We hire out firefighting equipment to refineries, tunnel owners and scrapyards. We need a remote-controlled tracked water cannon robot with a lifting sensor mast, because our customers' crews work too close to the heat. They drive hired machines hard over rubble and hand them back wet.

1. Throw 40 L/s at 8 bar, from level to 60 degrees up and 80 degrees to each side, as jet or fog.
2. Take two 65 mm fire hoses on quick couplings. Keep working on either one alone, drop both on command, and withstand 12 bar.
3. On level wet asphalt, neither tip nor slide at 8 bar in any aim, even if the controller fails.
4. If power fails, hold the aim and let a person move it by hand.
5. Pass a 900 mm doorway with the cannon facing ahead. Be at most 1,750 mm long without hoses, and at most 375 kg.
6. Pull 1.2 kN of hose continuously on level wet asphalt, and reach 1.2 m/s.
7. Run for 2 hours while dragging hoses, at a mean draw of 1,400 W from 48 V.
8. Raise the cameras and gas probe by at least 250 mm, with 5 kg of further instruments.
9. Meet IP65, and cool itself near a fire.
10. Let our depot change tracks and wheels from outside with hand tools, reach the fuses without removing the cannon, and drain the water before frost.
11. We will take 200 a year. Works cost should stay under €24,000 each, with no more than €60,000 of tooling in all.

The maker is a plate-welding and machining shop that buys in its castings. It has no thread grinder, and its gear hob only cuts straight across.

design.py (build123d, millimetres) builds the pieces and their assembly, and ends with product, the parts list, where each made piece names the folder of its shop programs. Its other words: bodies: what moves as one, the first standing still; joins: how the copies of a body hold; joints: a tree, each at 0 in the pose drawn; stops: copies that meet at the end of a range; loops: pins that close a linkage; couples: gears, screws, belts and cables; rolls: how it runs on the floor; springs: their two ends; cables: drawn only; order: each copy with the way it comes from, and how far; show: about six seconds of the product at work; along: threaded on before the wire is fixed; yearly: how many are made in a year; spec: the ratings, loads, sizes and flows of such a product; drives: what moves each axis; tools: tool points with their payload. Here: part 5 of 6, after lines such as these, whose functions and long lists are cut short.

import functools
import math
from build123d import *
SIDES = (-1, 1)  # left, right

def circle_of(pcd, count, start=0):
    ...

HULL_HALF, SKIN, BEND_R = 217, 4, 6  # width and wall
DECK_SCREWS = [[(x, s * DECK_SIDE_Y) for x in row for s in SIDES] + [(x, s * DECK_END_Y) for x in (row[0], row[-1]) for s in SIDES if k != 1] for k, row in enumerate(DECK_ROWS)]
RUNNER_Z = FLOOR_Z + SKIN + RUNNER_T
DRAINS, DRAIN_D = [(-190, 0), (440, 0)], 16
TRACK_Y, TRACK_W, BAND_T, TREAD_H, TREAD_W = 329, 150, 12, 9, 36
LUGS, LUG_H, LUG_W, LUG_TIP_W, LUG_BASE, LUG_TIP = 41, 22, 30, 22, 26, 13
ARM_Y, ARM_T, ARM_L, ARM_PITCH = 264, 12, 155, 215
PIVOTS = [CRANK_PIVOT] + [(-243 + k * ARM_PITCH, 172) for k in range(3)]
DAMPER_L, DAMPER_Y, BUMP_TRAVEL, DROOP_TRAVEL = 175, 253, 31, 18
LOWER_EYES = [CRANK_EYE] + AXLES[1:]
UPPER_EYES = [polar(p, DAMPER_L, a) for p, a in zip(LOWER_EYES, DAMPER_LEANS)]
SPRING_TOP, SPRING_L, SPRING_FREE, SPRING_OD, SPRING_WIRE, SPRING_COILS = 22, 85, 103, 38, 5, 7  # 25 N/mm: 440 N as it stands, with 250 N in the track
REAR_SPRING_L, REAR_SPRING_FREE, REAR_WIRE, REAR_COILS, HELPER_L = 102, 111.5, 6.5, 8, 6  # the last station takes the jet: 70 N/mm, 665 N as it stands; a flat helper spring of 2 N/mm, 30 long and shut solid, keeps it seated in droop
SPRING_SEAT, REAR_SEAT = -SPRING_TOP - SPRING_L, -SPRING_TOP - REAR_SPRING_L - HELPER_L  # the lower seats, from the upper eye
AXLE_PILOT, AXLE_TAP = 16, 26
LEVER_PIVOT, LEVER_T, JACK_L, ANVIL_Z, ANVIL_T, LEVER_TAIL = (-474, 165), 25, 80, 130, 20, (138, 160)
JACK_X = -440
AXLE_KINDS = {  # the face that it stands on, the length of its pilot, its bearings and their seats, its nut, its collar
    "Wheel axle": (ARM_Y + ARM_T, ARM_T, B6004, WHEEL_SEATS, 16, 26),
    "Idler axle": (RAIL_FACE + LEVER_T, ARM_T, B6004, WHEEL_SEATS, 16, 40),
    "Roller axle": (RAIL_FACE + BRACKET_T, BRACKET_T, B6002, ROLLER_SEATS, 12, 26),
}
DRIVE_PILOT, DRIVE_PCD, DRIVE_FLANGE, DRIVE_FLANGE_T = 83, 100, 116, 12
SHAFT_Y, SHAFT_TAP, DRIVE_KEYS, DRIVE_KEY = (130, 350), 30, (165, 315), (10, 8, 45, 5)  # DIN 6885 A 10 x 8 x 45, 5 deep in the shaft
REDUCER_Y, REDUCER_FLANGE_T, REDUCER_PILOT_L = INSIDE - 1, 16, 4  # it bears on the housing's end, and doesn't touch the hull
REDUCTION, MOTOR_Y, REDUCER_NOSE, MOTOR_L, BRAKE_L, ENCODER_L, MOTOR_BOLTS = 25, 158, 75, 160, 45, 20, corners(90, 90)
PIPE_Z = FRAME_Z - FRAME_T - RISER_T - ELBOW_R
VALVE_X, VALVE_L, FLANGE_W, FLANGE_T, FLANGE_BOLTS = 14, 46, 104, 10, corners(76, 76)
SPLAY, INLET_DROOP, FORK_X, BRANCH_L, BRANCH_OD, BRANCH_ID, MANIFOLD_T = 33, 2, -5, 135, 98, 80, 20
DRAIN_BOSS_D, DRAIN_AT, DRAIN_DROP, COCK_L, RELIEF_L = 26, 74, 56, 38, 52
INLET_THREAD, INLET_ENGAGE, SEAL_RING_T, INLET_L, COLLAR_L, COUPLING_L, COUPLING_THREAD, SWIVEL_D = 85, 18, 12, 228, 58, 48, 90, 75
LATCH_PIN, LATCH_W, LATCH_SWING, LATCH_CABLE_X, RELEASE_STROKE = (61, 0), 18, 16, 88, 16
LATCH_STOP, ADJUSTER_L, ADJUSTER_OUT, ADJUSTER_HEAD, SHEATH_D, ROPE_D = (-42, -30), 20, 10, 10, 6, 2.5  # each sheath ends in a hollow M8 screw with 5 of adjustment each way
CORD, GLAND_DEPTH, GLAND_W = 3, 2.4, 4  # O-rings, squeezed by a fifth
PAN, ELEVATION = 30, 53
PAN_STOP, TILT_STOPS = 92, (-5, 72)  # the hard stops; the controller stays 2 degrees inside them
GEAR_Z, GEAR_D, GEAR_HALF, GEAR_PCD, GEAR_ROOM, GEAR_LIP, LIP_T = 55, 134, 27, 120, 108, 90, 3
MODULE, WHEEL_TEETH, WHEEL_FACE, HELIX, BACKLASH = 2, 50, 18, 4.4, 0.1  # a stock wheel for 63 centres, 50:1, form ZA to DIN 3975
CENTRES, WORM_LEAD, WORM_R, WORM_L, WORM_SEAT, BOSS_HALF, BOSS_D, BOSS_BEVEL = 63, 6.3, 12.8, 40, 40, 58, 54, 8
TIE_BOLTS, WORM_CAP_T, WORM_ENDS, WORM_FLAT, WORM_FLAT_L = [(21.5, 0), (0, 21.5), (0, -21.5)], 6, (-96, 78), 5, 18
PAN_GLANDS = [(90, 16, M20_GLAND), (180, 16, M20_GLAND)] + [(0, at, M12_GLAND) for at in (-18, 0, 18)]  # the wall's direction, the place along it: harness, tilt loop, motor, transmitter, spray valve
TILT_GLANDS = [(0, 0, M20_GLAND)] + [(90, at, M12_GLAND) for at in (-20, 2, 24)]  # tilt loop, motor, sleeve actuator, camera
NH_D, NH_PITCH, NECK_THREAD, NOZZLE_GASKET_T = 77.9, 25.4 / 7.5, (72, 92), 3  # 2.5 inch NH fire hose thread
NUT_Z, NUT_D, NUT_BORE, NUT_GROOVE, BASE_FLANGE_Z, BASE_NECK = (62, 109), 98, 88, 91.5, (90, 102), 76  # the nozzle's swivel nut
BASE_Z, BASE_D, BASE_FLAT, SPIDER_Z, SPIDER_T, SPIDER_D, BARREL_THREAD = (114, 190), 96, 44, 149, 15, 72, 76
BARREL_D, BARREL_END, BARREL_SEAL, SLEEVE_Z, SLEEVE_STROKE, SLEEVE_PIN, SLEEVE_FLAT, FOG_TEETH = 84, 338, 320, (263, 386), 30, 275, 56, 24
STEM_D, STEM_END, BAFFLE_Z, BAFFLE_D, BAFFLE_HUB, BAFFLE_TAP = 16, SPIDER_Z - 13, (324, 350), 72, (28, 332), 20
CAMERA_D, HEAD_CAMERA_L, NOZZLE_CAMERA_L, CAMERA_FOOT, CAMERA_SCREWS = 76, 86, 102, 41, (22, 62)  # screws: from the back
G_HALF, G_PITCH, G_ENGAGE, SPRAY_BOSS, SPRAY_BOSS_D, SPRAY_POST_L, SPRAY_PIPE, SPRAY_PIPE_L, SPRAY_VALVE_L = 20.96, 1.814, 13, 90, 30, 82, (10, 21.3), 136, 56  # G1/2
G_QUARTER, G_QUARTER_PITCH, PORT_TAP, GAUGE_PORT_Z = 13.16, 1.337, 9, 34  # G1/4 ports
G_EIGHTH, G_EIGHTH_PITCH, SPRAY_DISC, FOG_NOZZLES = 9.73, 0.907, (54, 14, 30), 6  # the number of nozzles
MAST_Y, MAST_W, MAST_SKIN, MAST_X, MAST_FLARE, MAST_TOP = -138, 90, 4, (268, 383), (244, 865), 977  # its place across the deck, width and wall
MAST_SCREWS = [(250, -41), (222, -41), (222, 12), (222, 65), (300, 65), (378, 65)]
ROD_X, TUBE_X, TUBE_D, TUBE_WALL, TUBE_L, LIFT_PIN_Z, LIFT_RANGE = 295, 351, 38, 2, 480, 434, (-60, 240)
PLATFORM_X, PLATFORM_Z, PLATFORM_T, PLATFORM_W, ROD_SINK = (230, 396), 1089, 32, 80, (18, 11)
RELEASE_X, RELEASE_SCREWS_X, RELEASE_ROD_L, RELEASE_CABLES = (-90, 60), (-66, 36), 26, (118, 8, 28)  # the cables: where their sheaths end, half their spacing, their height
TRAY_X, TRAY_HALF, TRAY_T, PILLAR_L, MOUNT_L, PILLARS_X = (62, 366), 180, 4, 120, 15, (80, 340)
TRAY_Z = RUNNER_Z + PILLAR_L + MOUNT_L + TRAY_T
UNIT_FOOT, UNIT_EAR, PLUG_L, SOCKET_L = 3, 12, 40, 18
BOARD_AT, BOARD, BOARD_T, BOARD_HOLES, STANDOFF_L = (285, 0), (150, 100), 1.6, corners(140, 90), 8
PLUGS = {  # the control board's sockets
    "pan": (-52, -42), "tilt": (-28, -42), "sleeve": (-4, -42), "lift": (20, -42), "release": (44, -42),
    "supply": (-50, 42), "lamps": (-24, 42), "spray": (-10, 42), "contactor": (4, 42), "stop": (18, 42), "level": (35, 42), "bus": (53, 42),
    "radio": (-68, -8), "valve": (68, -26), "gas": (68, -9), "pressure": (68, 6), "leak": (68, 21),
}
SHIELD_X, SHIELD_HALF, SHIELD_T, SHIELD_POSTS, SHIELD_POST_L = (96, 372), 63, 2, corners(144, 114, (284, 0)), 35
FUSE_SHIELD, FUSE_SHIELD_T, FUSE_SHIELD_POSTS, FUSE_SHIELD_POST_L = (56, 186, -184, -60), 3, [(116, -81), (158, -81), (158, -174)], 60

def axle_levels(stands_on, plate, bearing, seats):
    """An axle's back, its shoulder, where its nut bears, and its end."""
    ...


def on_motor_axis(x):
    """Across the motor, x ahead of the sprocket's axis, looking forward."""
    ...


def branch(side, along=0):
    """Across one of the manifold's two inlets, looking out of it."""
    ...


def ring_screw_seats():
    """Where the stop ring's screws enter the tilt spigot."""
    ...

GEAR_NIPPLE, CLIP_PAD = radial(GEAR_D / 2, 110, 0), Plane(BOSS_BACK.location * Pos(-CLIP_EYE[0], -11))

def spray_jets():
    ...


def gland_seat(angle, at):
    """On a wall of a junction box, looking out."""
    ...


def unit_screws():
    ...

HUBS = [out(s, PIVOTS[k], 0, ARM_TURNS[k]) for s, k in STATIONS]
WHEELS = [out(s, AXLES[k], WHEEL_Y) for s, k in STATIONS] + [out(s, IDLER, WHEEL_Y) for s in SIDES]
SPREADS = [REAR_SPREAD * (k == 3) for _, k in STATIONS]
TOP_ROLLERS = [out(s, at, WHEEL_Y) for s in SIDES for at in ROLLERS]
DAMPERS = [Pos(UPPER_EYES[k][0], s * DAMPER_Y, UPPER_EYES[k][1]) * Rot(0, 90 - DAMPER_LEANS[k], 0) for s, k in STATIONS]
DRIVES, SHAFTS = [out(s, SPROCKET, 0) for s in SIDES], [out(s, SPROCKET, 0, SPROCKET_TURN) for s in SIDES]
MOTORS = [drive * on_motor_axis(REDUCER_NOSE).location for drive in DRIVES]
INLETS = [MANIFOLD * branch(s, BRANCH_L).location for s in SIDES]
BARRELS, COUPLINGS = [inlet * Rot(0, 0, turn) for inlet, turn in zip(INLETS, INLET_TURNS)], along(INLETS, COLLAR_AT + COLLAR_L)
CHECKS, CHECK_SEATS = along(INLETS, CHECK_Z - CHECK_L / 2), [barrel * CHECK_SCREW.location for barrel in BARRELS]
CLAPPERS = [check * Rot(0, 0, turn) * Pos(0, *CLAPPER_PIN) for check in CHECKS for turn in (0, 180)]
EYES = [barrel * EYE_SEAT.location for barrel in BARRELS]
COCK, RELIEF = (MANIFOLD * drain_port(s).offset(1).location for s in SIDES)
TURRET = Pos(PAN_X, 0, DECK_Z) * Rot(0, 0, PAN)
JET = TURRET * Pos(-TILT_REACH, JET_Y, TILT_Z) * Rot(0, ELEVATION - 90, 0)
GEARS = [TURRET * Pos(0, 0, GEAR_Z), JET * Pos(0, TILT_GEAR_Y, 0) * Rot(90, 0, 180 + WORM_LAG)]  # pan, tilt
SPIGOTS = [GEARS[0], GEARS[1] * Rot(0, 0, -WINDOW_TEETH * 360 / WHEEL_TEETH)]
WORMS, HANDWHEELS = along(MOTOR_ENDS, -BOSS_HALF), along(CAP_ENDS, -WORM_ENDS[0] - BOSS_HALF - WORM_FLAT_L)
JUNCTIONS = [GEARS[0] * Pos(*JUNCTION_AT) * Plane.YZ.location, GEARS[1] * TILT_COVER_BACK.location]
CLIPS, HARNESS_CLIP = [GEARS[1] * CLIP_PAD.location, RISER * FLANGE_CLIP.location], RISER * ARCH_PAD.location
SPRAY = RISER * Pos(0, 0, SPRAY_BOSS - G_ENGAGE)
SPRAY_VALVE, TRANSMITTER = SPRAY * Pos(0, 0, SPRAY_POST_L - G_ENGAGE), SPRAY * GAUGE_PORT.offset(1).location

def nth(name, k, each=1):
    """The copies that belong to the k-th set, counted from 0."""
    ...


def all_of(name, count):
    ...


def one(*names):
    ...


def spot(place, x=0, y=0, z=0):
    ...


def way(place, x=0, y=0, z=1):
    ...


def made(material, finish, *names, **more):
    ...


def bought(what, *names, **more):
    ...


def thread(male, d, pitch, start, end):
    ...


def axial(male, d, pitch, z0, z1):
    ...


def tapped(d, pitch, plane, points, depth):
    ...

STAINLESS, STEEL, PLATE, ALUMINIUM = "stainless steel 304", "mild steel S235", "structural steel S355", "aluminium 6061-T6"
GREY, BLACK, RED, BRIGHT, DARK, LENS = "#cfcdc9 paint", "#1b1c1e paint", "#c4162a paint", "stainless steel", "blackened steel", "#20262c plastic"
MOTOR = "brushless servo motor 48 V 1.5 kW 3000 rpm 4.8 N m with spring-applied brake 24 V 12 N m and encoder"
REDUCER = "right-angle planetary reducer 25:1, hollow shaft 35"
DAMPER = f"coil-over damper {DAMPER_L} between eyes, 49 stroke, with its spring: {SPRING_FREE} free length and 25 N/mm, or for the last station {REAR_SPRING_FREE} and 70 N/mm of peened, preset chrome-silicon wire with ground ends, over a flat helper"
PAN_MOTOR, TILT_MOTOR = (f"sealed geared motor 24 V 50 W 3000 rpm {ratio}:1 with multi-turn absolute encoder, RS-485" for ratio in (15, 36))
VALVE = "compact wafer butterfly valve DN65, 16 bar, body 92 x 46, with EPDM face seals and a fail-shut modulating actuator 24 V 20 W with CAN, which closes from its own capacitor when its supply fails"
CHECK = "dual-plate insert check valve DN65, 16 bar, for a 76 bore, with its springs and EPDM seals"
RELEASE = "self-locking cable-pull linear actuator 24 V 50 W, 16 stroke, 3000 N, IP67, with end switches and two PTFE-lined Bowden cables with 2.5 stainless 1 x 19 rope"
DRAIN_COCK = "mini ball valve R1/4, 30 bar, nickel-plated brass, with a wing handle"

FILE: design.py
PUSHER, LIFT = "self-locking linear actuator 24 V 20 W, 30 stroke, 800 N, with end switches", "self-locking linear actuator 24 V 50 W, 300 stroke, 500 N, with end switches"
HEAD_CAMERA, NOZZLE_CAMERA = (f"sealed stainless network camera 12 V 5 W, {lens}" for lens in ("wide angle", "zoom"))
COUPLING = "DN65 fire hose swivelling quick coupling with its own seal and a sprung, cable-released latch, male M90 x 2"
CONNECTOR = "sealed keyed circular connector IP67, 24 poles, M20 panel socket and cable plug"
motor_threads = tapped(5, 0.8, Plane.XY.reverse(), TIE_BOLTS, 12)
camera_threads = [thread(False, 5, 0.8, [-CAMERA_FOOT, 0, z], [10 - CAMERA_FOOT, 0, z]) for z in CAMERA_SCREWS]
port_threads = [axial(True, G_QUARTER, G_QUARTER_PITCH, 0, 1 - PORT_TAP)]

pieces = {
    **made(STAINLESS, GREY, "Hull side", "Bow plate", "Floor plate", "Floor runner", "Tail plate", "Tail hood", "Shelf", "Nose hood", "Nose cheek", "Deck frame", "Side rail", "Right side rail", "Anvil", "Deck", "Front cover", "Rear cover", "Tail flange"),
    **made("rubber EPDM", "black rubber", "Front gasket", "Deck gasket", "Rear gasket", "Tail gasket", "Nozzle gasket"),
    **made("PTFE", "grey plastic", "Foot gasket", "Drive gasket"),  # glass-filled gasket sheet, which doesn't creep as plain PTFE does
    **made("rubber NR", "black rubber", "Tyre"),
    **made("wear steel 450 HB", BLACK, "Sprocket"),
    **made(PLATE, BLACK, "Swing arm", "Bell crank", "Tension lever", "Front bracket", "Damper bracket", "Roller bracket", "End washer", "Wheel cap", "Roller cap", "Pivot hub", "Drive housing"),
    **made("steel C45", "black zinc steel", "Sprocket hub", "Wheel axle", "Idler axle", "Roller axle", "Pivot sleeve", "Pivot washer"),
    **made("alloy steel 42CrMo4", "steel", "Drive shaft"), **made("alloy steel 42CrMo4", "nickel", "Worm"),
    **made("stainless steel 303", BRIGHT, "Eye sleeve", "Baffle stem"),
    **made("phosphor bronze", "bronze", "Pivot bush"),
    **made(ALUMINIUM, BLACK, "Road wheel", "Rear wheel", "Idler", "Sprocket cheek", "Pivot cap", "Platform", "Head post"),
    **made(ALUMINIUM, "#1b1c1e anodised aluminium", "Inlet barrel", "Nozzle nut", "Nozzle base", "Nozzle barrel", "Nozzle sleeve", "Baffle", "Handwheel", "Guide tube"),
    **made(ALUMINIUM, "aluminium", "Wheel spacer", "Roller spacer", "Gear spacer", "Thin gear spacer", "Seal ring", "Swivel collar", "Tube bung"),
    **made(ALUMINIUM, RED, "Gear housing", "Pan cover", "Tilt cover", "Worm cap"),
    **made("acetal (POM)", "black plastic", "Return roller", "Guide bush", "Rod cap", "Fuse shield"),
    **made(STAINLESS, BRIGHT, "Riser flange", "Front pipe", "Rear pipe", "Tapped flange", "Plain flange", "Pan spigot", "Spider", "Spray post", "Spray pipe"),
    **made(STAINLESS, RED, "Elbow", "Riser bend", "Tilt spigot", "Stop ring", "Outlet tee"),
    **made(STAINLESS, "#3a1418 paint", "Spray head"),
    **made("aluminium A356", RED, "Manifold", "Tilt housing"),
    **made(STEEL, BLACK, "Mast foot", "Mast side", "Mast front", "Mast top", "Mast rib", "Lead anchor", "Mast cover", "Head cradle", "Camera arm"),
    **made("aluminium 5052-H32", "aluminium", "Tray", "Drip shield"), **made("aluminium 5052-H32", RED, "Junction bracket"),
    **made("FR4", "green", "Control board"),
    **bought(f"endless rubber track {TRACK_W} x 65 x {LUGS}, flame-resistant CR on wound steel cords, with a cross bar under each lug", "Track", finish="black rubber", material="rubber CR", grams=10500),
    **bought(MOTOR, "Drive motor", finish=BLACK, grams=4300), **bought(MOTOR, "Drive rotor", finish="steel", grams=1600),
    **bought(MOTOR, "Drive brake", finish="steel", grams=1100), **bought(MOTOR, "Drive encoder", finish="black plastic", grams=150),
    **bought(REDUCER, "Reducer case", finish="aluminium", grams=4600, threads=tapped(6, 1, on_motor_axis(REDUCER_NOSE), MOTOR_BOLTS, 14) + tapped(8, 1.25, Plane.XY.offset(REDUCER_Y), circle_of(DRIVE_PCD, 6, 30), REDUCER_FLANGE_T)),
    **bought(REDUCER, "Reducer output", finish="steel", grams=1500), **bought(REDUCER, "Reducer input", finish="steel", grams=170),
    **bought(DAMPER, "Damper rod", finish=DARK, grams=130), **bought(DAMPER, "Damper body", "Rear damper body", finish=BLACK, grams=200),
    **{name: {"bought": DAMPER, "finish": "dark grey paint", "material": "spring steel", "grams": grams} for name, grams in (("Damper spring", 115), ("Rear spring", 210), ("Helper spring", 30))},
    **bought(PAN_MOTOR, "Pan motor", finish=BLACK, grams=1400, threads=motor_threads), **bought(PAN_MOTOR, "Pan motor shaft", finish="steel", grams=50), **bought(PAN_MOTOR, "Pan encoder", finish="white paint", grams=60),
    **bought(TILT_MOTOR, "Tilt motor", finish=BLACK, grams=1500, threads=motor_threads), **bought(TILT_MOTOR, "Tilt motor shaft", finish="steel", grams=50), **bought(TILT_MOTOR, "Tilt encoder", finish="white paint", grams=60),
    **bought(VALVE, "Main valve", finish="blue paint", grams=2600), **bought(VALVE, "Valve disc", finish=BRIGHT, material=STAINLESS, grams=280),
    **bought(PUSHER, "Sleeve actuator", finish=BLACK, grams=520), **bought(PUSHER, "Sleeve rod", finish=BRIGHT, grams=80),
    **bought(LIFT, "Lift actuator", finish="#e8e8e8 paint", grams=1900), **bought(LIFT, "Lift rod", finish=BLACK, grams=450, threads=tapped(10, 1.5, Plane.XY.offset(PLATFORM_Z), [(ROD_X, 0)], 22)),
    **bought(HEAD_CAMERA, "Head camera", finish=BRIGHT, grams=750, threads=camera_threads), **bought(HEAD_CAMERA, "Head camera glass", finish=LENS, material="glass", grams=13),
    **bought(NOZZLE_CAMERA, "Nozzle camera", finish=BRIGHT, grams=850, threads=camera_threads), **bought(NOZZLE_CAMERA, "Nozzle camera glass", finish=LENS, material="glass", grams=13),
    **bought("open cable grommet for a 14 hole in 3 sheet", "Grommet", finish="black rubber", material="rubber EPDM", grams=1),
    **bought(COUPLING, "Quick coupling", finish=BLACK, grams=450, threads=[axial(True, COUPLING_THREAD, 2, 0, -14)]), **bought(COUPLING, "Hose coupling", finish="aluminium", grams=700),
    **bought(COUPLING, "Latch bracket", finish=BRIGHT, grams=150, threads=[thread(False, 8, 1.25, *[[LATCH_CABLE_X, 0, z] for z in LATCH_STOP])]), **bought(COUPLING, "Coupling latch", finish=BRIGHT, grams=130),
    **bought(CHECK, "Check valve", finish=BRIGHT, material=STAINLESS, grams=240), **bought(CHECK, "Clapper", finish=BRIGHT, material=STAINLESS, grams=45),
    **bought(RELEASE, "Release actuator", finish=BLACK, grams=1700), **bought(RELEASE, "Release rod", finish=BRIGHT, grams=70),
    **bought("eye bolt M5, 8 eye, stainless", "Cable eye", finish=BRIGHT, material=STAINLESS, grams=7, threads=[axial(True, 5, 0.8, 0, -6)]),
    **bought("Bowden cable adjuster M8 x 20 for a 6 sheath, stainless", "Cable adjuster", finish=BRIGHT, material=STAINLESS, grams=11, threads=[axial(True, 8, 1.25, 0, -ADJUSTER_L)]),
    **bought("die-cast junction box 84 x 64 x 40, IP67, with two M20 and three M12 glands", "Junction box", finish=BLACK, grams=260),
    **bought("die-cast junction box 84 x 64 x 40, IP67, with one M20 and three M12 glands", "Tilt junction box", finish=BLACK, grams=250),
    **bought("rubber-lined P-clip DIN 3016 for 12, stainless", "Cable clip", finish=DARK, material=STAINLESS, grams=7),
    **bought("rubber-lined P-clip DIN 3016 for 13, stainless", "Harness clip", finish=DARK, material=STAINLESS, grams=7),
    **bought(DRAIN_COCK, "Drain cock", finish="nickel", grams=70, threads=port_threads), **bought(DRAIN_COCK, "Cock handle", finish="#5c9a80 plastic", grams=4),
    **bought("relief valve R1/4 for water, set to 14 bar, stainless", "Relief valve", finish=BRIGHT, grams=80, threads=port_threads),
    **bought("solenoid valve G1/2 24 V 8 W, 16 bar, normally shut, stainless, with a potted coil IP67", "Spray valve", finish=BLACK, grams=420, threads=[axial(False, G_HALF, G_PITCH, 0, G_ENGAGE), axial(False, G_HALF, G_PITCH, SPRAY_VALVE_L, SPRAY_VALVE_L - G_ENGAGE)]),
    **bought("lithium battery pack 48 V 73 Ah in a sealed steel case IP67, with management, protection, thermistors, a fused charging port and a sealed plug", "Battery", finish="blue paint", grams=25000),
    **bought("brushless motor driver 48 V 80 A with CAN and brake output", "Motor driver", finish="aluminium", grams=700),
    **bought("contactor 48 V 200 A with precharge, coil 24 V", "Contactor", finish="black plastic", grams=400),
    **bought("fuse 125 A 58 V in its holder", "Main fuse", finish="black plastic", grams=90),
    **bought("fuse 15 A 58 V in its holder", "Converter fuse", finish="black plastic", grams=25),
    **bought("video radio and network switch 12 V 10 W, with current-limited camera ports", "Video radio", finish="aluminium", grams=160),
    **bought("command radio 433 MHz 12 V 2 W", "Control radio", finish="aluminium", grams=120),
    **bought("converter 48 V to 12 V 5 A with an enable input", "Camera converter", finish="aluminium", grams=130),
    **bought("converter 48 V to 24 V 20 A with an enable input", "Main converter", finish="aluminium", grams=480),
    **bought("flammable gas and temperature probe 5 V 1 W", "Gas detector", finish=BRIGHT, grams=140, threads=[axial(True, 12, 1, 0, -10)]),
    **bought("whip antenna for video, M16 foot", "Video antenna", finish=BLACK, grams=190, threads=[axial(True, 16, 1.5, 0, -14)]),
    **bought("whip antenna 433 MHz, M16 foot", "Control antenna", finish=BLACK, grams=200, threads=[axial(True, 16, 1.5, 0, -14)]),
    **bought("sealed LED lamp 24 V 10 W, M20 stud", "Lamp", finish="white plastic", grams=110, threads=[axial(True, 20, 1.5, 0, -10)]),
    **bought("emergency stop button IP67, M22", "Stop button", finish="red plastic", grams=70, threads=[axial(True, 22, 1.5, 0, -12)]),
    **bought("latching power button IP67, M22", "Power button", finish="#5c9a80 plastic", grams=60, threads=[axial(True, 22, 1.5, 0, -12)]),
    **bought("capped charging socket 58 V 20 A IP67, M24", "Charging socket", finish="black plastic", grams=50, threads=[axial(True, 24, 1.5, 0, -12)]),
    **bought("membrane vent M12", "Vent plug", finish="black plastic", grams=4, threads=[axial(True, 12, 1.5, 0, -10)]),
    **bought("one-way drain plug M16 x 1", "Drain plug", finish="black plastic", grams=6, threads=[axial(True, DRAIN_D, 1, 0, -SKIN)]),
    **bought("water leak probe 5 V, IP68", "Leak probe", finish="black plastic", grams=25),
    **bought("two-axis inclinometer 5 V with CAN", "Inclinometer", finish="black plastic", grams=45),
    **bought(CONNECTOR, "Harness socket", finish=BRIGHT, grams=45, threads=[axial(True, 20, 1.5, 0, -SOCKET_L)]), **bought(CONNECTOR, "Harness plug", finish=BLACK, grams=50),
    **bought("gland lock nut M20 x 1.5", "Gland nut", finish="brass", grams=6, threads=[axial(False, 20, 1.5, 0, 4)]),
    **bought("hexagon standoff M4 x 35", "Shield standoff", finish="brass", grams=12, threads=[axial(True, 4, 0.7, 0, -6), axial(False, 4, 0.7, SHIELD_POST_L, SHIELD_POST_L - 10)]),
    **bought("polyamide standoff M4 x 60", "Fuse shield standoff", finish="black plastic", grams=4, threads=[axial(True, 4, 0.7, 0, -6), axial(False, 4, 0.7, FUSE_SHIELD_POST_L, FUSE_SHIELD_POST_L - 10)]),
    **bought("cable gland M20 x 1.5 with an insert to suit its leads", "Deck gland", finish=BLACK, grams=40, threads=[axial(True, 20, 1.5, 0, -8)]),
    **bought("eye bolt DIN 580 M12", "Tow eye", finish="zinc steel", grams=180, threads=[axial(True, 12, 1.75, 0, -20)]),
    **bought("hexagon standoff M6 x 120", "Tray pillar", finish="zinc steel", grams=130, threads=[axial(True, 6, 1, 0, -8), axial(False, 6, 1, PILLAR_L, PILLAR_L - 10)]),
    **bought("anti-vibration mount 20 x 15, M6", "Rubber mount", finish="black rubber", grams=14, threads=[axial(True, 6, 1, 0, -8), axial(False, 6, 1, MOUNT_L, MOUNT_L - 10)]),
    **bought("hexagon standoff M3 x 8", "Board standoff", finish="brass", grams=2, threads=[axial(True, 3, 0.5, 0, -4), axial(False, 3, 0.5, STANDOFF_L, 1.5)]),
    # All ball bearings have a rubber seal on each side.
    **bought("BEARING 6004", "Wheel bearing inner", "Wheel bearing outer"),
    **bought("BEARING 6002", "Roller bearing inner", "Roller bearing outer"),
    **bought("BEARING 6201", "Worm bearing inner", "Worm bearing outer"),
    **bought("ball bearing 6207-2RS, 35 x 72 x 17", "Drive bearing inner", "Drive bearing outer", finish="steel", grams=145),
    **bought("stainless ball bearing 6815-2RS, 75 x 95 x 10", "Swivel bearing inner", "Swivel bearing outer", finish=BRIGHT, grams=75),
    **bought("throated worm wheel DIN 3975, module 2, 50 teeth, one start right hand, 63 centres, CuSn12, with finished bore 75 and keyway 8", "Worm wheel", finish="bronze", material="phosphor bronze", grams=590),
    **bought("double lip shaft seal 50 x 65 x 8", "Lip seal", finish="black rubber", material="rubber NBR", grams=20),
    **bought("grease nipple DIN 71412 A M6", "Grease nipple", finish=BRIGHT, material=STAINLESS, grams=3, threads=[axial(True, 6, 1, 0, -5)]),
    **bought("heavy washer DIN 7349 M10, stainless", "Axle washer", finish=BRIGHT, material=STAINLESS, grams=13),
    **bought("bonded seal washer M8, 8.7 x 14 x 1, stainless with an NBR lip", "Seal washer", finish=BRIGHT, material=STAINLESS, grams=1),
    **bought("circlip DIN 472 72", "Drive circlip", finish=DARK, material="spring steel", flexible=True, grams=18),
    **bought("two-turn spiral circlip without lugs, for a 75 shaft, 72 x 82.2 x 2.5, stainless", "Swivel circlip", finish=BRIGHT, material="stainless spring steel 301", flexible=True, grams=24),
    **bought("two-turn spiral circlip without lugs, for an 88 bore, 81.3 x 91.5 x 2.5, stainless", "Nut circlip", finish=BRIGHT, material="stainless spring steel 301", flexible=True, grams=27),
    **bought("split guide band 84 x 81 x 6.3, filled PTFE", "Guide band", finish="grey plastic", material="PTFE", flexible=True, grams=6),
    **bought("split guide band 80 x 77 x 6.3, filled PTFE", "Tee band", finish="grey plastic", material="PTFE", flexible=True, grams=5),
    **bought("shim rings DIN 988 22 x 32, a pack of 0.4 to 1.6", "Worm shim", finish="steel", material="spring steel", grams=3),
    **bought("lip shaft seal 12 x 22 x 5", "Worm seal", finish="black rubber", material="rubber NBR", grams=3),
    **bought("full-cone fog nozzle R1/8, 120 degrees, 6 L/min at 8 bar", "Fog nozzle", finish=DARK, material=STAINLESS, grams=8, threads=[axial(True, G_EIGHTH, G_EIGHTH_PITCH, 0, 1 - PORT_TAP)]),
    **bought("pressure transmitter 0 to 16 bar, R1/4, 5 V, IP67", "Pressure transmitter", finish=BRIGHT, grams=70, threads=port_threads),
    **bought("parallel key DIN 6885 A 10 x 8 x 45", "Drive key", finish="steel", material="steel C45", grams=27),
    **bought("parallel key DIN 6885-3 A 8 x 5 x 28", "Swivel key", finish=BRIGHT, material=STAINLESS, grams=8),
    **bought("ORING 28x2", "Worm O-ring"), **bought("ORING 40x2.5", "Pivot O-ring"),
    **bought("ORING 70x3", "Pipe O-ring"), **bought("ORING 75x3", "Tee O-ring"), **bought("ORING 76x3", "Barrel O-ring"), **bought("ORING 79x3", "Sleeve O-ring"), **bought("ORING 85x3", "Inlet O-ring"), **bought("ORING 90x3", "Coupling O-ring"),
    # Dark screws are class 10.9 in black zinc flake, bright ones A4-80. Every thread without a lock nut is set in medium thread locker, which also seals those that go through the hull;
    # the spray pipes, the fittings and the sprockets' end washers are bedded in sealant.
    **{name: {"bought": size, "finish": DARK} for name, size in {
        "Sprocket screw": "ISO4762 M8x60", "End screw": "ISO4762 M12x30", "Housing screw": "ISO4762 M8x45", "Rail screw": "ISO4762 M8x25", "Motor screw": "ISO4762 M6x20", "Pivot screw": "ISO10642 M12x80", "Roller bracket screw": "ISO4762 M8x20",
        "Lever screw": "ISO4762 M12x40", "Lever washer": "ISO7089 M12", "Jack screw": "ISO4026 M10x80", "Jack nut": "ISO4035 M10", "Mast screw": "ISO4762 M6x16", "Clevis screw": "ISO4762 M8x100", "Clevis nut": "ISO7040 M8",
        "Rod cap screw": "ISO7380 M5x30", "Guide screw": "ISO7380 M5x10", "Rod screw": "ISO4762 M10x40", "Tube screw": "ISO4026 M6x25", "Post screw": "ISO4762 M6x70", "Cradle nut": "CLINCH M6"}.items()},
    **{name: {"bought": size, "finish": BRIGHT} for name, size in {
        "Deck screw": "ISO10642 M6x16", "Pivot cap screw": "ISO7380 M6x50", "Wheel nut": "ISO4035 M16", "Wheel cap screw": "ISO7380 M5x12", "Roller nut": "ISO4035 M12", "Roller cap screw": "ISO7380 M4x12",
        "Bracket screw": "ISO7380 M8x20", "Washer": "ISO7089 M10", "Eye bolt": "ISO4017 M10x30", "Long axle bolt": "ISO4017 M10x40", "Axle bolt": "ISO4017 M10x20", "Valve screw": "ISO4762 M8x80",
        "Deck spacer": "ISO7089 M10", "Tail spacer": "ISO7089 M8", "Tail washer": "ISO7089 M8", "Tail screw": "ISO4762 M8x20", "Foot screw": "ISO7380 M8x40", "Pan stud": "ROD M6x80", "Pan nut": "ISO4032 M6", "Tilt screw": "ISO4762 M6x80", "Tie rod": "ROD M5x140", "Tie nut": "ISO7040 M5", "Junction screw": "ISO4762 M4x8", "Clip screw": "ISO4762 M4x6",
        "Handwheel screw": "ISO4026 M4x6", "Stem nut": "ISO7040 M10", "Nozzle lock screw": "ISO4026 M6x10", "Sleeve screw": "ISO4762 M6x25", "Nozzle screw": "ISO4762 M5x10", "Actuator screw": "ISO4762 M5x45", "Stop screw": "ISO4762 M5x8", "Camera screw": "ISO4762 M5x12", "Cover screw": "ISO7380 M4x8",
        "Check screw": "ISO7380 M8x16", "Collar screw": "ISO4026 M6x12", "Ring screw": "ISO4026 M5x8", "Adjuster nut": "ISO4035 M8", "Floor screw": "ISO4762 M6x12", "Shield screw": "ISO4762 M4x8",
        "Battery screw": "ISO4762 M8x12", "Tray screw": "ISO4762 M6x12", "Unit screw": "ISO4762 M4x8", "Board screw": "ISO4762 M3x6", "Tow nut": "ISO4032 M12", "Antenna nut": "ISO4035 M16x1.5", "Probe nut": "ISO4035 M12x1"}.items()},
}

for name, cut in {
    "Manifold": [thread(False, INLET_THREAD, 2, spot(branch(s, BRANCH_L).location), spot(branch(s, BRANCH_L - INLET_ENGAGE - 1).location)) for s in SIDES],
    "Drive shaft": [axial(False, 12, 1.75, SHAFT_Y[1], SHAFT_Y[1] - SHAFT_TAP)],
    "Inlet barrel": [axial(True, INLET_THREAD, 2, -INLET_ENGAGE, 3)],
    "Swivel collar": [axial(False, COUPLING_THREAD, 2, COLLAR_L - GLAND_DEPTH, COLLAR_L - 18)],
    "Tension lever": [thread(False, 10, 1.5, *[[JACK_X - LEVER_PIVOT[0], z - LEVER_PIVOT[1], LEVER_T / 2] for z in LEVER_TAIL])],
    "Riser bend": [axial(False, G_HALF, G_PITCH, SPRAY_BOSS, SPRAY_BOSS - 16)],
    "Spray post": [axial(True, G_HALF, G_PITCH, 0, G_ENGAGE + 1), axial(True, G_HALF, G_PITCH, SPRAY_POST_L, SPRAY_POST_L - G_ENGAGE - 1)],
    "Spray pipe": [axial(True, G_HALF, G_PITCH, 0, G_ENGAGE + 1), axial(True, G_HALF, G_PITCH, SPRAY_PIPE_L, SPRAY_PIPE_L - G_ENGAGE - 1)],
    "Spray head": [axial(False, G_HALF, G_PITCH, 0, G_ENGAGE + 3)],
    "Outlet tee": [axial(True, NH_D, NH_PITCH, *NECK_THREAD[::-1])],
    "Nozzle nut": [axial(False, NH_D, NH_PITCH, NUT_Z[0], BASE_FLANGE_Z[0] - 2)],
    "Nozzle base": [axial(False, BARREL_THREAD, 2, BASE_Z[1] - GLAND_DEPTH, SPIDER_Z + SPIDER_T + 4)],
    "Nozzle barrel": [axial(True, BARREL_THREAD, 2, SPIDER_Z + SPIDER_T + 1, BASE_Z[1] - 6)],
    "Baffle stem": [axial(True, 10, 1.5, STEM_END, SPIDER_Z + 4), axial(True, 10, 1.5, BAFFLE_Z[0] + 15, BAFFLE_Z[0] + 3)],
    "Baffle": [axial(False, 10, 1.5, BAFFLE_Z[0], BAFFLE_Z[0] + BAFFLE_TAP)],
}.items():
    pieces[name]["threads"] = cut
for name, (*sizes, nut, _) in AXLE_KINDS.items():
    rear, _, seat, end = axle_levels(*sizes)
    pieces[name]["threads"] = [axial(True, nut, {12: 1.75, 16: 2}[nut], end, seat), axial(False, 10, 1.5, rear, rear + AXLE_TAP)]

bodies, joins, joints, loops, couples, stops, springs, drives, order = {"hull": []}, [], [], [], [], [], [], [], []
UP, AFT, FORE, ACROSS = [0, 0, 1], [1, 0, 0], [-1, 0, 0], [0, 1, 0]
HANDS = ("left", "right")


def joint(name, on, copies, at, axis, kind="hinge", **more):
    bodies[name] = copies
    joints.append({"name": name, "type": kind, "on": on, "moves": name, "at": at, "axis": axis, **more})


def join(how, firsts, seconds):
    """Joins copy to copy, or one copy to many."""
    joins.extend([a, b, how] for a, b in zip(firsts * len(seconds) if len(firsts) == 1 else firsts, seconds))


def put(copies, source=None, travel=60, **more):
    return {"put": copies, **({"from": source, "travel": travel} if source else {}), **more}


def aside(name, steps, source=None, travel=60, **more):
    """Builds a group on the bench, then fits it."""
    return [{"group": name, "steps": steps}, put([f"@{name}"], source, travel, **more)]


def back(direction):
    return [-v for v in direction]


def rings(bearing, k):
    return nth(f"{bearing} bearing inner", k) + nth(f"{bearing} bearing outer", k)


def swing(k, travel):
    """The angle through which an arm turns, about +y, while its damper shortens by travel."""
    arm, base = math.dist(PIVOTS[k], LOWER_EYES[k]), math.dist(PIVOTS[k], UPPER_EYES[k])
    opening = lambda length: math.degrees(math.acos((arm**2 + base**2 - length**2) / (2 * arm * base)))
    return round((opening(DAMPER_L - travel) - opening(DAMPER_L)) * (1 if k else -1), 2)


def twin_wheel(name, on, place, kind, k, wheel, tyres=()):
    """A wheel on its two bearings: its joint, its joins, and the steps that fit it."""
    outward, cap, screws = way(place), nth(f"{kind} cap", k), nth(f"{kind} cap screw", k, 4)
    inner, outer, spacer, nut = nth(f"{kind} bearing inner", k, 2), nth(f"{kind} bearing outer", k, 2), nth(f"{kind} spacer", k), nth(f"{kind} nut", k)
    joint(name, on, wheel + list(tyres) + outer + cap + screws, spot(place), ACROSS)
    bodies[on] += inner + spacer + nut
    side = outward[1] > 0
    couples.append({"follows": name, "drive": f"{HANDS[side]} sprocket", "between": [(tyres or wheel)[0], *nth("Sprocket", side)], "belt": nth("Track", side)[0]})
    join("press", wheel, outer)
    join("glue", wheel, tyres)
    bench = [put(wheel), *[put([tyre], side) for tyre, side in zip(tyres, (back(outward), outward))], put(rings(kind, 2 * k), back(outward)), put(spacer, outward, 90), put(rings(kind, 2 * k + 1), outward)]
    return [*aside(name, bench, outward, 150), put(nut, outward), put(cap, outward), put(screws, outward)]


# ---- Hull: TIG welded in a jig, then leak-tested, milled along both rails and powder coated
rails = one("Side rail", "Right side rail")
for k in range(2):
    join("weld", nth("Hull side", k), one("Floor plate", "Bow plate", "Tail plate", "Deck frame") + nth("Shelf", k) + [rails[k]])
    join("weld", nth("Shelf", k), one("Tail hood", "Tail plate", "Deck frame"))
    join("weld", nth("Nose cheek", k), one("Nose hood", "Bow plate"))
    join("weld", [rails[k]], nth("Anvil", k))
join("weld", one("Floor plate"), all_of("Floor runner", 2) + one("Bow plate", "Tail plate"))
join("weld", one("Tail hood"), one("Tail plate", "Deck frame"))
join("weld", one("Bow plate"), one("Deck frame", "Nose hood"))
OUTWARD = [[0, s, 0] for s in SIDES]
order += [put(one("Floor plate")), put(all_of("Floor runner", 2), UP), put(one("Bow plate"), FORE), put(one("Tail plate"), AFT), *[put(nth("Hull side", k), OUTWARD[k]) for k in range(2)]]
order += [put(one("Deck frame"), UP), put(one("Tail hood"), UP, 120), put(all_of("Shelf", 2), UP, 120), put(one("Nose hood"), UP, 120)]
order += [put([pair[k]], OUTWARD[k], 150) for pair in (all_of("Nose cheek", 2), rails, all_of("Anvil", 2)) for k in range(2)]

# ---- Track drives and running gear
for k, (hand, outward) in enumerate(zip(HANDS, OUTWARD)):
    inward, mine = back(outward), lambda *names: [c for name in names for c in nth(name, k)]
    keys, key_way, cheeks = nth("Drive key", k, 2), way(SHAFTS[k], 1, 0, 0), nth("Sprocket cheek", k, 2)
    turning = mine("Sprocket", "Sprocket hub", "Drive shaft", "End washer", "End screw", "Reducer output") + keys + cheeks + nth("Sprocket screw", k, 6) + nth("Drive bearing inner", k, 2)
    joint(f"{hand} sprocket", "hull", turning, spot(DRIVES[k], z=TRACK_Y), ACROSS)
    joint(f"{hand} rotor", "hull", mine("Drive rotor", "Reducer input"), spot(MOTORS[k]), FORE)
    couples.append({"follows": f"{hand} rotor", "drive": f"{hand} sprocket", "ratio": REDUCTION, "between": mine("Reducer input", "Reducer output"), "unit": True})
    drives.append({"joint": f"{hand} sprocket", "by": mine("Drive motor", "Drive rotor"), "rated": 110, "peak": 240, "speed": 720, "brake": True})  # the peak is what the driver's 80 A give
    join("press", mine("Drive shaft"), nth("Drive bearing inner", k, 2))
    join("press", mine("Drive housing"), nth("Drive bearing outer", k, 2) + mine("Lip seal"))
    gearmotor = [put(mine("Reducer case", "Reducer output", "Reducer input")), put(mine("Drive motor", "Drive rotor", "Drive brake", "Drive encoder"), FORE), put(nth("Motor screw", k, 4), FORE, 250)]
    shaft = [put(mine("Drive shaft")), put(rings("Drive", 2 * k), inward, 130), put(rings("Drive", 2 * k + 1), outward, 100)]
    housing = [put(mine("Drive housing")), *aside(f"{hand} shaft", shaft, inward, 140), put(mine("Drive circlip"), inward, 110), put(mine("Lip seal"), outward, 80), *[put([key], path=[[8 * v for v in key_way], [70 * v for v in end]]) for key, end in zip(keys, (inward, outward))]]
    order += [put(mine("Drive gasket"), outward), *aside(f"{hand} housing", housing, outward, 150), put(nth("Rail screw", k, 5), outward, 150)]
    order += [*aside(f"{hand} drive", gearmotor, path=[[0, 92 * inward[1], 0], [-145, 0, 0], [0, 0, 400]]), *[put(nth(name, k, 6), outward, 150) for name in ("Seal washer", "Housing screw")]]
    order += [put(copies, outward, 80) for copies in (mine("Sprocket hub"), cheeks[:1], mine("Sprocket"), cheeks[1:], mine("End washer"), mine("End screw"), nth("Sprocket screw", k, 6))]
    order += [put(mine("Front bracket") + nth("Damper bracket", k, 2), outward), put(nth("Bracket screw", k, 12), outward), put(nth("Eye sleeve", k, 4), outward)]
    lever = [put(mine("Tension lever")), put(mine("Idler axle"), outward), put(nth("Axle washer", 6 + k), inward), put(nth("Eye bolt", 10 + k), inward)]
    lever += aside(f"{hand} jack", [put(mine("Jack screw")), put(mine("Jack nut"), back(UP))], UP, 60)
    order += [*aside(f"{hand} lever", lever, outward), put(mine("Lever washer"), outward), put(mine("Lever screw"), outward)]
    for n in range(4 * k, 4 * k + 4):
        station, arm = n % 4, f"{hand} arm {n % 4 + 1}"
        plate, bolt = (nth("Swing arm", n - k - 1), nth("Long axle bolt", n - k - 1)) if station else (mine("Bell crank"), nth("Eye bolt", 8 + k))
        hub, bushes, axle = nth("Pivot hub", n), nth("Pivot bush", n, 2), nth("Wheel axle", n)
        damper = nth("Damper rod", n) + (mine("Rear damper body", "Rear spring", "Helper spring") if station == 3 else nth("Damper body", n - k) + nth("Damper spring", n - k))
        axle_bolt = [] if station else nth("Axle washer", k) + mine("Axle bolt")
        swinging = plate + hub + bushes + axle + bolt + axle_bolt + nth("Eye sleeve", 8 + n) + nth("Washer", 8 + n) + nth("Pivot cap", n) + nth("Pivot cap screw", n, 4) + nth("Grease nipple", n)
        joint(arm, "hull", swinging, spot(HUBS[n], z=ARM_Y), ACROSS, range=sorted(swing(station, travel) for travel in (BUMP_TRAVEL, -DROOP_TRAVEL)))  # dropping, it takes the track with it until the damper tops out
        joint(f"{arm} damper", "hull", damper[:1], spot(DAMPERS[n]), ACROSS)
        joint(f"{arm} stroke", f"{arm} damper", damper[1::2], spot(DAMPERS[n]), way(DAMPERS[n]), "slide", range=[-DROOP_TRAVEL, BUMP_TRAVEL])
        loops.append({"between": [f"{arm} stroke", arm], "at": spot(DAMPERS[n], z=-DAMPER_L), "axis": ACROSS})
        springs.append({"copy": damper[2], "from": [f"{arm} damper", spot(DAMPERS[n], z=-SPRING_TOP)], "to": [f"{arm} stroke", spot(DAMPERS[n], z=REAR_SEAT + HELPER_L if station == 3 else SPRING_SEAT)]})
        stops.append({"joint": arm, "at": swing(station, BUMP_TRAVEL), "between": damper[:2]})
        join("press", hub, bushes)
        order += [put(nth("Pivot sleeve", n), outward), put(nth("Pivot O-ring", n), outward, 80)]
        order += [*aside(f"{arm} hub", [put(hub), put(bushes[:1], inward), put(bushes[1:], outward), put(nth("Grease nipple", n), way(HUBS[n], 1, 0, 0))], outward, 80), put(nth("Pivot washer", n), outward)]
        bench = [put(plate), put(axle, outward), *[put([c], inward) for c in axle_bolt], put(nth("Eye sleeve", 8 + n), inward), put(damper, inward), put(nth("Washer", 8 + n), inward), put(bolt, inward)]
        order += [put(nth("Pivot screw", n), outward, 100), *aside(arm, bench, outward, 80)]
        order += [put(copies, outward) for copies in (nth("Pivot cap", n), nth("Pivot cap screw", n, 4), nth("Washer", n), nth("Eye bolt", n))]
    for n in range(4 * k, 4 * k + 4):
        order += twin_wheel(f"{hand} wheel {n % 4 + 1}", f"{hand} arm {n % 4 + 1}", WHEELS[n], "Wheel", n, mine("Rear wheel") if SPREADS[n] else nth("Road wheel", n - k), nth("Tyre", n, 2))
    order += twin_wheel(f"{hand} idler", "hull", WHEELS[8 + k], "Wheel", 8 + k, mine("Idler"))
    for n in (2 * k, 2 * k + 1):
        bench = [put(nth("Roller bracket", n)), put(nth("Roller axle", n), outward), put(nth("Axle washer", 2 + n), inward), put(nth("Axle bolt", 2 + n), inward)]
        order += [*aside(f"roller bracket {n + 1}", bench, outward), put(nth("Roller bracket screw", n, 2), outward)]
        order += twin_wheel(f"{hand} roller {n % 2 + 1}", "hull", TOP_ROLLERS[n], "Roller", n, nth("Return roller", n))
    order.append(put(mine("Track"), in_place="wound"))

# ---- Electrics in the hull
units = all_of("Motor driver", 2) + one("Contactor", "Main fuse", "Converter fuse", "Video radio", "Control radio", "Camera converter", "Main converter", "Inclinometer")
tray = [put(one("Tray")), put(units, UP), put(all_of("Unit screw", len(unit_screws())), UP, 80), put(all_of("Board standoff", 4) + all_of("Shield standoff", 4), UP), put(one("Control board"), UP), put(all_of("Board screw", 4), UP)]
order += [put(one("Power button", "Charging socket", "Vent plug") + one("Deck gland") + all_of("Tow eye", 2), AFT), put(all_of("Drain plug", 2), back(UP)), put(all_of("Lamp", 2), FORE), put(one("Video antenna", "Control antenna"), UP)]
order += [put(all_of("Tow nut", 2), path=[[-170, 0, 0], [0, 0, 400]]), put(all_of("Antenna nut", 2), path=[[0, 0, -15], [-120, 0, 0], [0, 0, 200]])]
order += [put(copies, path=[[0, 0, 70], [130, 0, 0], [0, 0, 280]]) for copies in (one("Release actuator", "Release rod"), all_of("Floor screw", 4))] + [put(one("Leak probe"), UP, 350), put(["Floor screw-5"], UP, 350)]
order += [put(all_of("Tray pillar", 4), UP, 350), put(all_of("Rubber mount", 4), UP, 250), *aside("tray", tray, UP, 250), put(all_of("Tray screw", 4), UP, 250)]

# ---- Pipework and inlets: both pipes are welded on the bench; the riser flange alone fixes the main's place, and the tail screws are tightened last
join("weld", one("Elbow"), one("Riser flange", "Front pipe"))
join("weld", one("Front pipe", "Rear pipe"), one("Tapped flange", "Plain flange"))
front = [put(one("Front pipe")), put(one("Elbow"), FORE), put(one("Tapped flange"), AFT), put(one("Riser flange"), UP)]
rear = [put(one("Rear pipe")), put(one("Plain flange"), FORE)]
fork = [put(one("Manifold")), *[put(copies, FORE) for copies in (one("Pipe O-ring"), one("Tail flange"), nth("Tail screw", 1, 4))], put(one("Drain cock", "Cock handle"), way(COCK)), put(one("Relief valve"), way(RELIEF))]
order += [*aside("front pipe", front, path=[[215, 0, 0], [0, 0, 200]]), put(one("Main valve", "Valve disc"), path=[[30, 0, 0], [0, 0, 200]]), *aside("rear pipe", rear, AFT, 520)]
order += [put(nth("Valve screw", k, 2), path=[[85, 0, 0], [0, 20 * s, 0], [0, 0, 200]]) for k, s in enumerate(SIDES)]
order += [put(one("Tail gasket"), AFT), put(all_of("Tail spacer", 4), AFT), *aside("manifold", fork, AFT)]
order += [put(all_of(name, 4), path=[[-190, 0, 0], [0, 0, 200]]) for name in ("Tail washer", "Tail screw")]
order += [put(one("Drip shield"), path=[[0, 0, 6], [0, 110, 0], [0, 0, 150]])]
order += [put(all_of("Shield screw", 4) + all_of("Fuse shield standoff", 3), UP, 150), put(one("Fuse shield"), path=[[30, 0, 0], [0, 0, 20], [0, 14, 0], [0, 0, 150]]), put(all_of("Shield screw", 7)[4:] + one("Stop button"), UP, 150)]
order += [put(one("Battery"), UP, 320), put(all_of("Battery screw", 4), UP, 320)]
joint("main valve", "hull", one("Valve disc"), [VALVE_X + VALVE_L / 2, 0, PIPE_Z], ACROSS, range=[0, 90])
drives.append({"joint": "main valve", "by": one("Main valve", "Valve disc"), "rated": 30, "peak": 40, "speed": 15, "brake": True})
joint("drain", "hull", one("Cock handle"), spot(COCK, z=COCK_L / 2), way(COCK, 1, 0, 0), range=[0, 90], holds_by=one("Drain cock", "Cock handle"))
joint("release", "hull", one("Release rod"), [RELEASE_X[1], 0, RUNNER_Z + RELEASE_CABLES[2]], FORE, "slide", range=[0, RELEASE_STROKE])
# A latch needs 600 N at 8 bar. The cables bend through 325 and 220 degrees, so the rod pulls 1,940 N at a friction of 0.1, and 2,470 N at 0.15.
# Of its 16 of stroke the latch takes 7, slack 1, and rope and sheath give 5; the board ends the pull by its current once both latches are on their stops.
drives.append({"joint": "release", "by": one("Release actuator", "Release rod"), "rated": 3000, "peak": 3600, "speed": 3, "brake": True})
for k, hand in enumerate(HANDS):
    outward = way(INLETS[k])
    clappers, latch, coupling = nth("Clapper", k, 2), nth("Coupling latch", k), nth("Quick coupling", k) + nth("Hose coupling", k)
    joint(f"{hand} swivel", "hull", coupling[1:], spot(COUPLINGS[k], z=COUPLING_L), outward, holds_by=coupling)
    joint(f"{hand} latch", "hull", latch, spot(COUPLINGS[k], LATCH_PIN[0], 0, LATCH_PIN[1]), way(COUPLINGS[k], 0, 1, 0), range=[0, LATCH_SWING])
    couples.append({"follows": f"{hand} latch", "drive": "release", "ratio": LATCH_SWING / RELEASE_STROKE, "cable": True})
    for n, place in enumerate(CLAPPERS[2 * k:2 * k + 2]):
        joint(f"{hand} clapper {n + 1}", "hull", [clappers[n]], spot(place), way(place, 1, 0, 0), range=[0, 90], holds_by="load")
    barrel = [put(nth("Inlet barrel", k)), *[put(copies, back(outward)) for copies in (nth("Inlet O-ring", 2 * k + 1), nth("Seal ring", k), nth("Inlet O-ring", 2 * k))]]
    barrel += [put(copies, outward, 70) for copies in (nth("Pipe O-ring", 3 + k), nth("Swivel collar", k), nth("Swivel circlip", 2 + k), nth("Coupling O-ring", k))]
    barrel += [put(nth("Check valve", k) + clappers, back(outward), 160), *[put(copies, way(CHECK_SEATS[k])) for copies in (nth("Seal washer", 18 + k), nth("Check screw", k))], put(nth("Cable eye", k), way(EYES[k]))]
    order += [*aside(f"{hand} inlet", barrel, outward), put(coupling + latch + nth("Latch bracket", k), outward, 80), put(nth("Collar screw", k), way(INLETS[k], -1, 0, 0))]
    order += aside(f"{hand} adjuster", [put(nth("Cable adjuster", k)), put(nth("Adjuster nut", k), outward)], back(outward), 30)
order += [put(one("Front gasket", "Deck gasket", "Rear gasket"), UP), put(all_of("Deck spacer", 6), UP), put(one("Front cover", "Deck", "Rear cover"), UP), put(all_of("Deck screw", sum(map(len, DECK_SCREWS))), UP)]
order += [put(nth("Harness socket", k) + nth("Harness plug", k), UP) for k in range(2)]

# ---- Monitor
jet, far, top = way(JET), way(JET, 0, 1, 0), way(JET, 1, 0, 0)
wiring = [[one("Junction bracket"), nth("Junction screw", 2, 2), one("Junction box"), nth("Junction screw", 0, 2)], [one("Cable clip"), one("Clip screw"), one("Tilt junction box"), nth("Junction screw", 1, 2)]]
housings = one("Gear housing", "Tilt housing")
casing = [[housings[k]] + nth("Worm cap", k) + nth("Tie rod", k, 3) + nth("Tie nut", k, 3) + nth("Worm shim", k) + sum(wiring[k], []) + nth("Swivel bearing outer", k, 2) + nth("Worm bearing outer", k, 2) for k in range(2)]
seals = [nth("Worm seal", k) + nth("Worm O-ring", k) + nth("Worm O-ring", 2 + k) + nth("Grease nipple", 8 + k) for k in range(2)]
turret = one("Pan cover", "Pan motor", "Pan encoder", "Riser bend", "Tilt spigot", "Pressure transmitter", "Spray head") + all_of("Pan stud", 4) + all_of("Pan nut", 4) + ["Swivel key-2", "Worm wheel-2", "Gear spacer-2", "Thin gear spacer-2", "Swivel circlip-2"]
turret += one("Spray post", "Spray valve", "Spray pipe", "Stop ring", "Tee band", "Harness clip") + ["Cable clip-2", "Clip screw-2", "Clip screw-3"] + all_of("Ring screw", 3) + all_of("Fog nozzle", FOG_NOZZLES) + all_of("Stop screw", 3)[1:] + all_of("Tee O-ring", 2) + nth("Swivel bearing inner", 1, 2)
nozzle = one("Outlet tee", "Tilt cover", "Tilt motor", "Tilt encoder", "Nozzle gasket", "Nozzle base", "Spider", "Baffle stem", "Stem nut", "Baffle", "Nozzle barrel", "Barrel O-ring", "Sleeve O-ring", "Sleeve actuator", "Camera arm")
nozzle += all_of("Tilt screw", 4) + all_of("Nozzle screw", 2) + all_of("Actuator screw", 4) + all_of("Nozzle lock screw", 2) + all_of("Guide band", 2) + one("Nozzle nut", "Nut circlip", "Nozzle camera", "Nozzle camera glass") + nth("Camera screw", 2, 2)
joint("pan", "hull", casing[0] + seals[0] + turret, spot(TURRET), UP, range=[s * PAN_STOP - PAN for s in SIDES])
joint("tilt", "pan", casing[1] + seals[1] + nozzle, spot(JET), far, range=[end - ELEVATION for end in TILT_STOPS])
stops += [{"joint": "pan", "at": -s * PAN_STOP - PAN, "between": [screw, "Stop screw-1"]} for s, screw in zip(SIDES, all_of("Stop screw", 3)[1:])]
stops += [{"joint": "tilt", "at": end - ELEVATION, "between": one("Outlet tee", "Stop ring")} for end in TILT_STOPS]
joint("sleeve", "tilt", one("Nozzle sleeve", "Sleeve rod", "Sleeve screw"), spot(JET, z=SLEEVE_PIN), jet, "slide", range=[-SLEEVE_STROKE, 0])
drives.append({"joint": "sleeve", "by": one("Sleeve actuator", "Sleeve rod"), "rated": 800, "peak": 1000, "speed": 6, "brake": True})
worm_steps = []
for k, (axis, rated, speed) in enumerate((("pan", 42, 24), ("tilt", 100, 10))):  # 0.16 N m at 2.5 A, 0.85 through the gearhead, 0.42 through the worm; the board limits it to 2.9 A
    motor, onward = one(f"{axis.title()} motor", f"{axis.title()} motor shaft", f"{axis.title()} encoder"), way(WORMS[k])
    joint(f"{axis} worm", axis, nth("Worm", k) + nth("Worm bearing inner", k, 2) + nth("Handwheel", k) + nth("Handwheel screw", k) + motor[1:2], spot(WORMS[k]), onward)
    couples.append({"follows": f"{axis} worm", "drive": axis, "ratio": WHEEL_TEETH, "between": nth("Worm", k) + nth("Worm wheel", k)})
    drives.append({"joint": axis, "by": motor[:2], "rated": rated, "peak": round(rated * 2.9 / 2.5), "speed": speed, "brake": True})
    join("press", nth("Worm", k), nth("Worm bearing inner", k, 2))
    join("press", [housings[k]] + one(f"{axis.title()} cover"), nth("Swivel bearing outer", k, 2)[::-1])
    join("press", one(f"{axis.title()} spigot"), nth("Swivel bearing inner", k, 2))
    join("press", nth("Worm cap", k), nth("Worm seal", k))
    cap = [put(nth("Worm cap", k)), put(nth("Worm seal", k), back(onward)), put(nth("Worm O-ring", k), onward)]
    worm_steps.append([put(nth("Worm", k), onward, 170, lead=WORM_LEAD, at=spot(WORMS[k])), put(rings("Worm", 2 * k), back(onward), 70), put(rings("Worm", 2 * k + 1), onward), put(nth("Worm shim", k), back(onward)), *aside(f"{axis} cap", cap, back(onward)),
                       *aside(f"{axis} motor", [put(motor), put(nth("Worm O-ring", 2 + k), back(onward)), put(nth("Tie rod", k, 3), back(onward))], onward, 140), put(nth("Tie nut", k, 3), back(onward), 40), put(nth("Handwheel", k), back(onward), 30),
                       *[put(copies, way(WORMS[k], 1, 0, 0), 30) for copies in (nth("Handwheel screw", k), *wiring[k][:2])], *[put(copies, way(JUNCTIONS[k])) for copies in wiring[k][2:]], put(nth("Grease nipple", 8 + k), way(GEARS[k] * GEAR_NIPPLE.location), 20)])
join("weld", one("Riser bend"), one("Tilt spigot"))  # the jig clocks the spigot by its window's floor, within 1 degree
foot = [put(one("Pan spigot")), put(["Pipe O-ring-2"], back(UP)), put(one("Stop screw"), UP, 100)]
cover = [put(one("Pan cover")), put(all_of("Stop screw", 3)[1:], back(UP))]
order += [put(one("Foot gasket"), UP), *aside("foot", foot, UP), put(nth("Seal washer", 2, 6), UP), put(all_of("Foot screw", 6), UP), *aside("pan cover", cover, UP, 100), put(rings("Swivel", 0), UP, 100), put(one("Swivel key"), way(SPIGOTS[0], 1, 0, 0), 20)]
order += [put(copies, UP, 100) for copies in (one("Gear spacer"), one("Worm wheel"), one("Thin gear spacer"), rings("Swivel", 1), one("Gear housing"), one("Swivel circlip"), ["Pipe O-ring-3"])]
waterway = [put(one("Riser bend")), put(one("Tilt spigot"), far), put(one("Stop ring"), far, 220)]
waterway += [put(nth("Ring screw", k), way(SPIGOTS[1] * seat.location), 15) for k, seat in enumerate(ring_screw_seats())] + [put(["Cable clip-2"], way(CLIPS[1], 1, 0, 0), 120), put(one("Harness clip"), UP), put(["Clip screw-2"], UP, 140), put(["Clip screw-3"], way(HARNESS_CLIP))]
order += [put(all_of("Pan stud", 4), UP, 100), *aside("waterway", waterway, UP), *[put(nth("Pan nut", k), path=[[0, 0, 8], way(TURRET, *at, 0)]) for k, at in enumerate(circle_of(GEAR_PCD, 4, 45))]]
order += [put(one("Tee band"), far, 200), put(all_of("Tee O-ring", 2), far, 200), put(one("Outlet tee"), far, 220), put(one("Tilt housing"), far, 100), put(rings("Swivel", 3), far, 100)]
order += [put(["Swivel key-2"], path=[[5 * v for v in way(SPIGOTS[1], 1, 0, 0)], [80 * v for v in far]])]
order += [put(copies, far, 100) for copies in (["Thin gear spacer-2"], ["Worm wheel-2"], ["Gear spacer-2"], rings("Swivel", 2), ["Swivel circlip-2"], one("Tilt cover"), all_of("Tilt screw", 4))]
rose = [put(one("Spray head")), *[put(nth("Fog nozzle", k), way(SPRAY * mouth.location), 20) for k, mouth in enumerate(spray_jets())]]
order += worm_steps[0] + worm_steps[1] + [put(one(name), UP) for name in ("Spray post", "Spray valve", "Spray pipe")] + [*aside("spray head", rose, UP), put(one("Pressure transmitter"), way(TRANSMITTER))]
base = [put(one("Nozzle base")), *[put(one(name), back(jet)) for name in ("Nozzle gasket", "Nut circlip", "Nozzle nut")], *aside("stem", [put(one("Spider")), put(one("Baffle stem"), jet), put(one("Stem nut"), back(jet))], jet, 80)]
base += [put([copy], jet, 220) for copy in one("Barrel O-ring", "Nozzle barrel", "Baffle", "Guide band", "Sleeve O-ring") + ["Guide band-2", "Nozzle sleeve-1"]]
base += [put(one("Sleeve actuator", "Sleeve rod"), top), put(one("Sleeve screw") + all_of("Actuator screw", 4), top)]
camera = [put(one("Camera arm")), put(one("Nozzle camera", "Nozzle camera glass"), back(far)), put(nth("Camera screw", 2, 2), far)]
order += [*aside("nozzle", base, jet), put(all_of("Nozzle lock screw", 2), back(top), 30), *aside("nozzle camera", camera, back(far)), put(all_of("Nozzle screw", 2), back(far))]

# ---- Mast
head = all_of("Head camera", 2) + all_of("Head camera glass", 2) + all_of("Grommet", 2) + all_of("Camera screw", 4) + all_of("Head post", 4) + all_of("Post screw", 4) + all_of("Cradle nut", 4) + all_of("Tube screw", 2)
joint("lift", "hull", one("Lift rod", "Guide tube", "Platform", "Rod screw", "Head cradle", "Gas detector", "Probe nut", "Tube bung") + ["Deck gland-4"] + head, [ROD_X, MAST_Y, PLATFORM_Z], UP, "slide", range=list(LIFT_RANGE))
drives.append({"joint": "lift", "by": one("Lift actuator", "Lift rod"), "rated": 500, "peak": 650, "speed": 20, "brake": True})
for name in ("Mast foot", "Mast top", "Mast front", "Mast rib", "Lead anchor"):
    join("weld", one(name), all_of("Mast side", 2))
join("weld", one("Mast front"), one("Mast foot", "Mast top"))
join("press", one("Head cradle"), all_of("Cradle nut", 4))
join("glue", one("Guide tube"), one("Tube bung"))
mast = [put(one("Mast foot")), put(all_of("Mast side", 2), UP), put(one("Mast front"), FORE), put(one("Mast rib", "Lead anchor"), AFT, 80), put(one("Mast top"), UP), put(["Deck gland-3"], back(UP), 420), put(one("Lift actuator", "Lift rod"), back(UP), 720)]
mast += [put(one("Clevis screw"), OUTWARD[0], 110), put(one("Clevis nut"), OUTWARD[1]), put(one("Guide bush", "Rod cap"), UP, 130), put(all_of("Guide screw", 2) + all_of("Rod cap screw", 2), UP)]
lid = [put(one("Mast cover")), put(["Deck gland-2"], AFT), put(one("Gland nut"), FORE)]
mast += [*aside("mast cover", lid, AFT), *[put(nth("Cover screw", k, 4), OUTWARD[k]) for k in range(2)]]
tube = [put(one("Guide tube")), *aside("bung", [put(one("Tube bung")), put(["Deck gland-4"], back(UP))], UP)]
cradle = [put(one("Head cradle")), put(all_of("Cradle nut", 4) + all_of("Grommet", 2) + one("Gas detector"), UP, 100), put(one("Probe nut"), back(UP)), *[put(nth("Head camera", k) + nth("Head camera glass", k), UP, 100) for k in range(2)], put(all_of("Camera screw", 4), back(UP))]
order += [*aside("mast", mast, UP), put(all_of("Mast screw", len(MAST_SCREWS)), UP), *aside("guide tube", tube, UP, 400), put(one("Platform"), UP), put(one("Rod screw"), UP), put(all_of("Tube screw", 2), AFT)]
order += [put(all_of("Head post", 4), UP), *aside("head", cradle, UP), put(all_of("Post screw", 4), back(UP), 70)]


def cable(d, finish, *points):
    """A point is (x, y, z) in the hull, or (body, point). The cable runs on through each towards the next."""
    points = [p if isinstance(p[0], str) else ("hull", p) for p in points]
    at = [Vector(*p) for _, p in points]
    legs = [(b - a).normalized() for a, b in zip(at, at[1:])]
    ways = [(a + b).normalized() for a, b in zip(legs[:1] + legs, legs + legs[-1:])]
    return {"d": d, "finish": finish, "through": [[body, [round(v, 2) for v in p], [round(v, 3) for v in w]] for (body, _), p, w in zip(points, at, ways)]}


def plug(name, dx=0, rise=16):
    """A lead's way up out of one of the board's sockets."""
    x, y, z = BOARD_AT[0] + PLUGS[name][0] + dx, BOARD_AT[1] + PLUGS[name][1], TRAY_Z + STANDOFF_L + BOARD_T
    return (x, y, z), (x, y, z + rise)


def panning(*points):
    return [("pan", spot(TURRET, *p)) for p in points]


def tilting(*points, frame=JET):
    return [("tilt", spot(frame, *p)) for p in points]


def lifting(*points):
    return [("lift", p) for p in points]

def from_box(k, gland, *beyond):
    """A lead's way out of a gland of the pan box (0) or the tilt box (1)."""
    angle, at, (_, reach) = (PAN_GLANDS, TILT_GLANDS)[k][gland]
    return [(("pan", "tilt")[k], spot(JUNCTIONS[k] * gland_seat(angle, at).location, z=reach + run)) for run in (0, *beyond)]
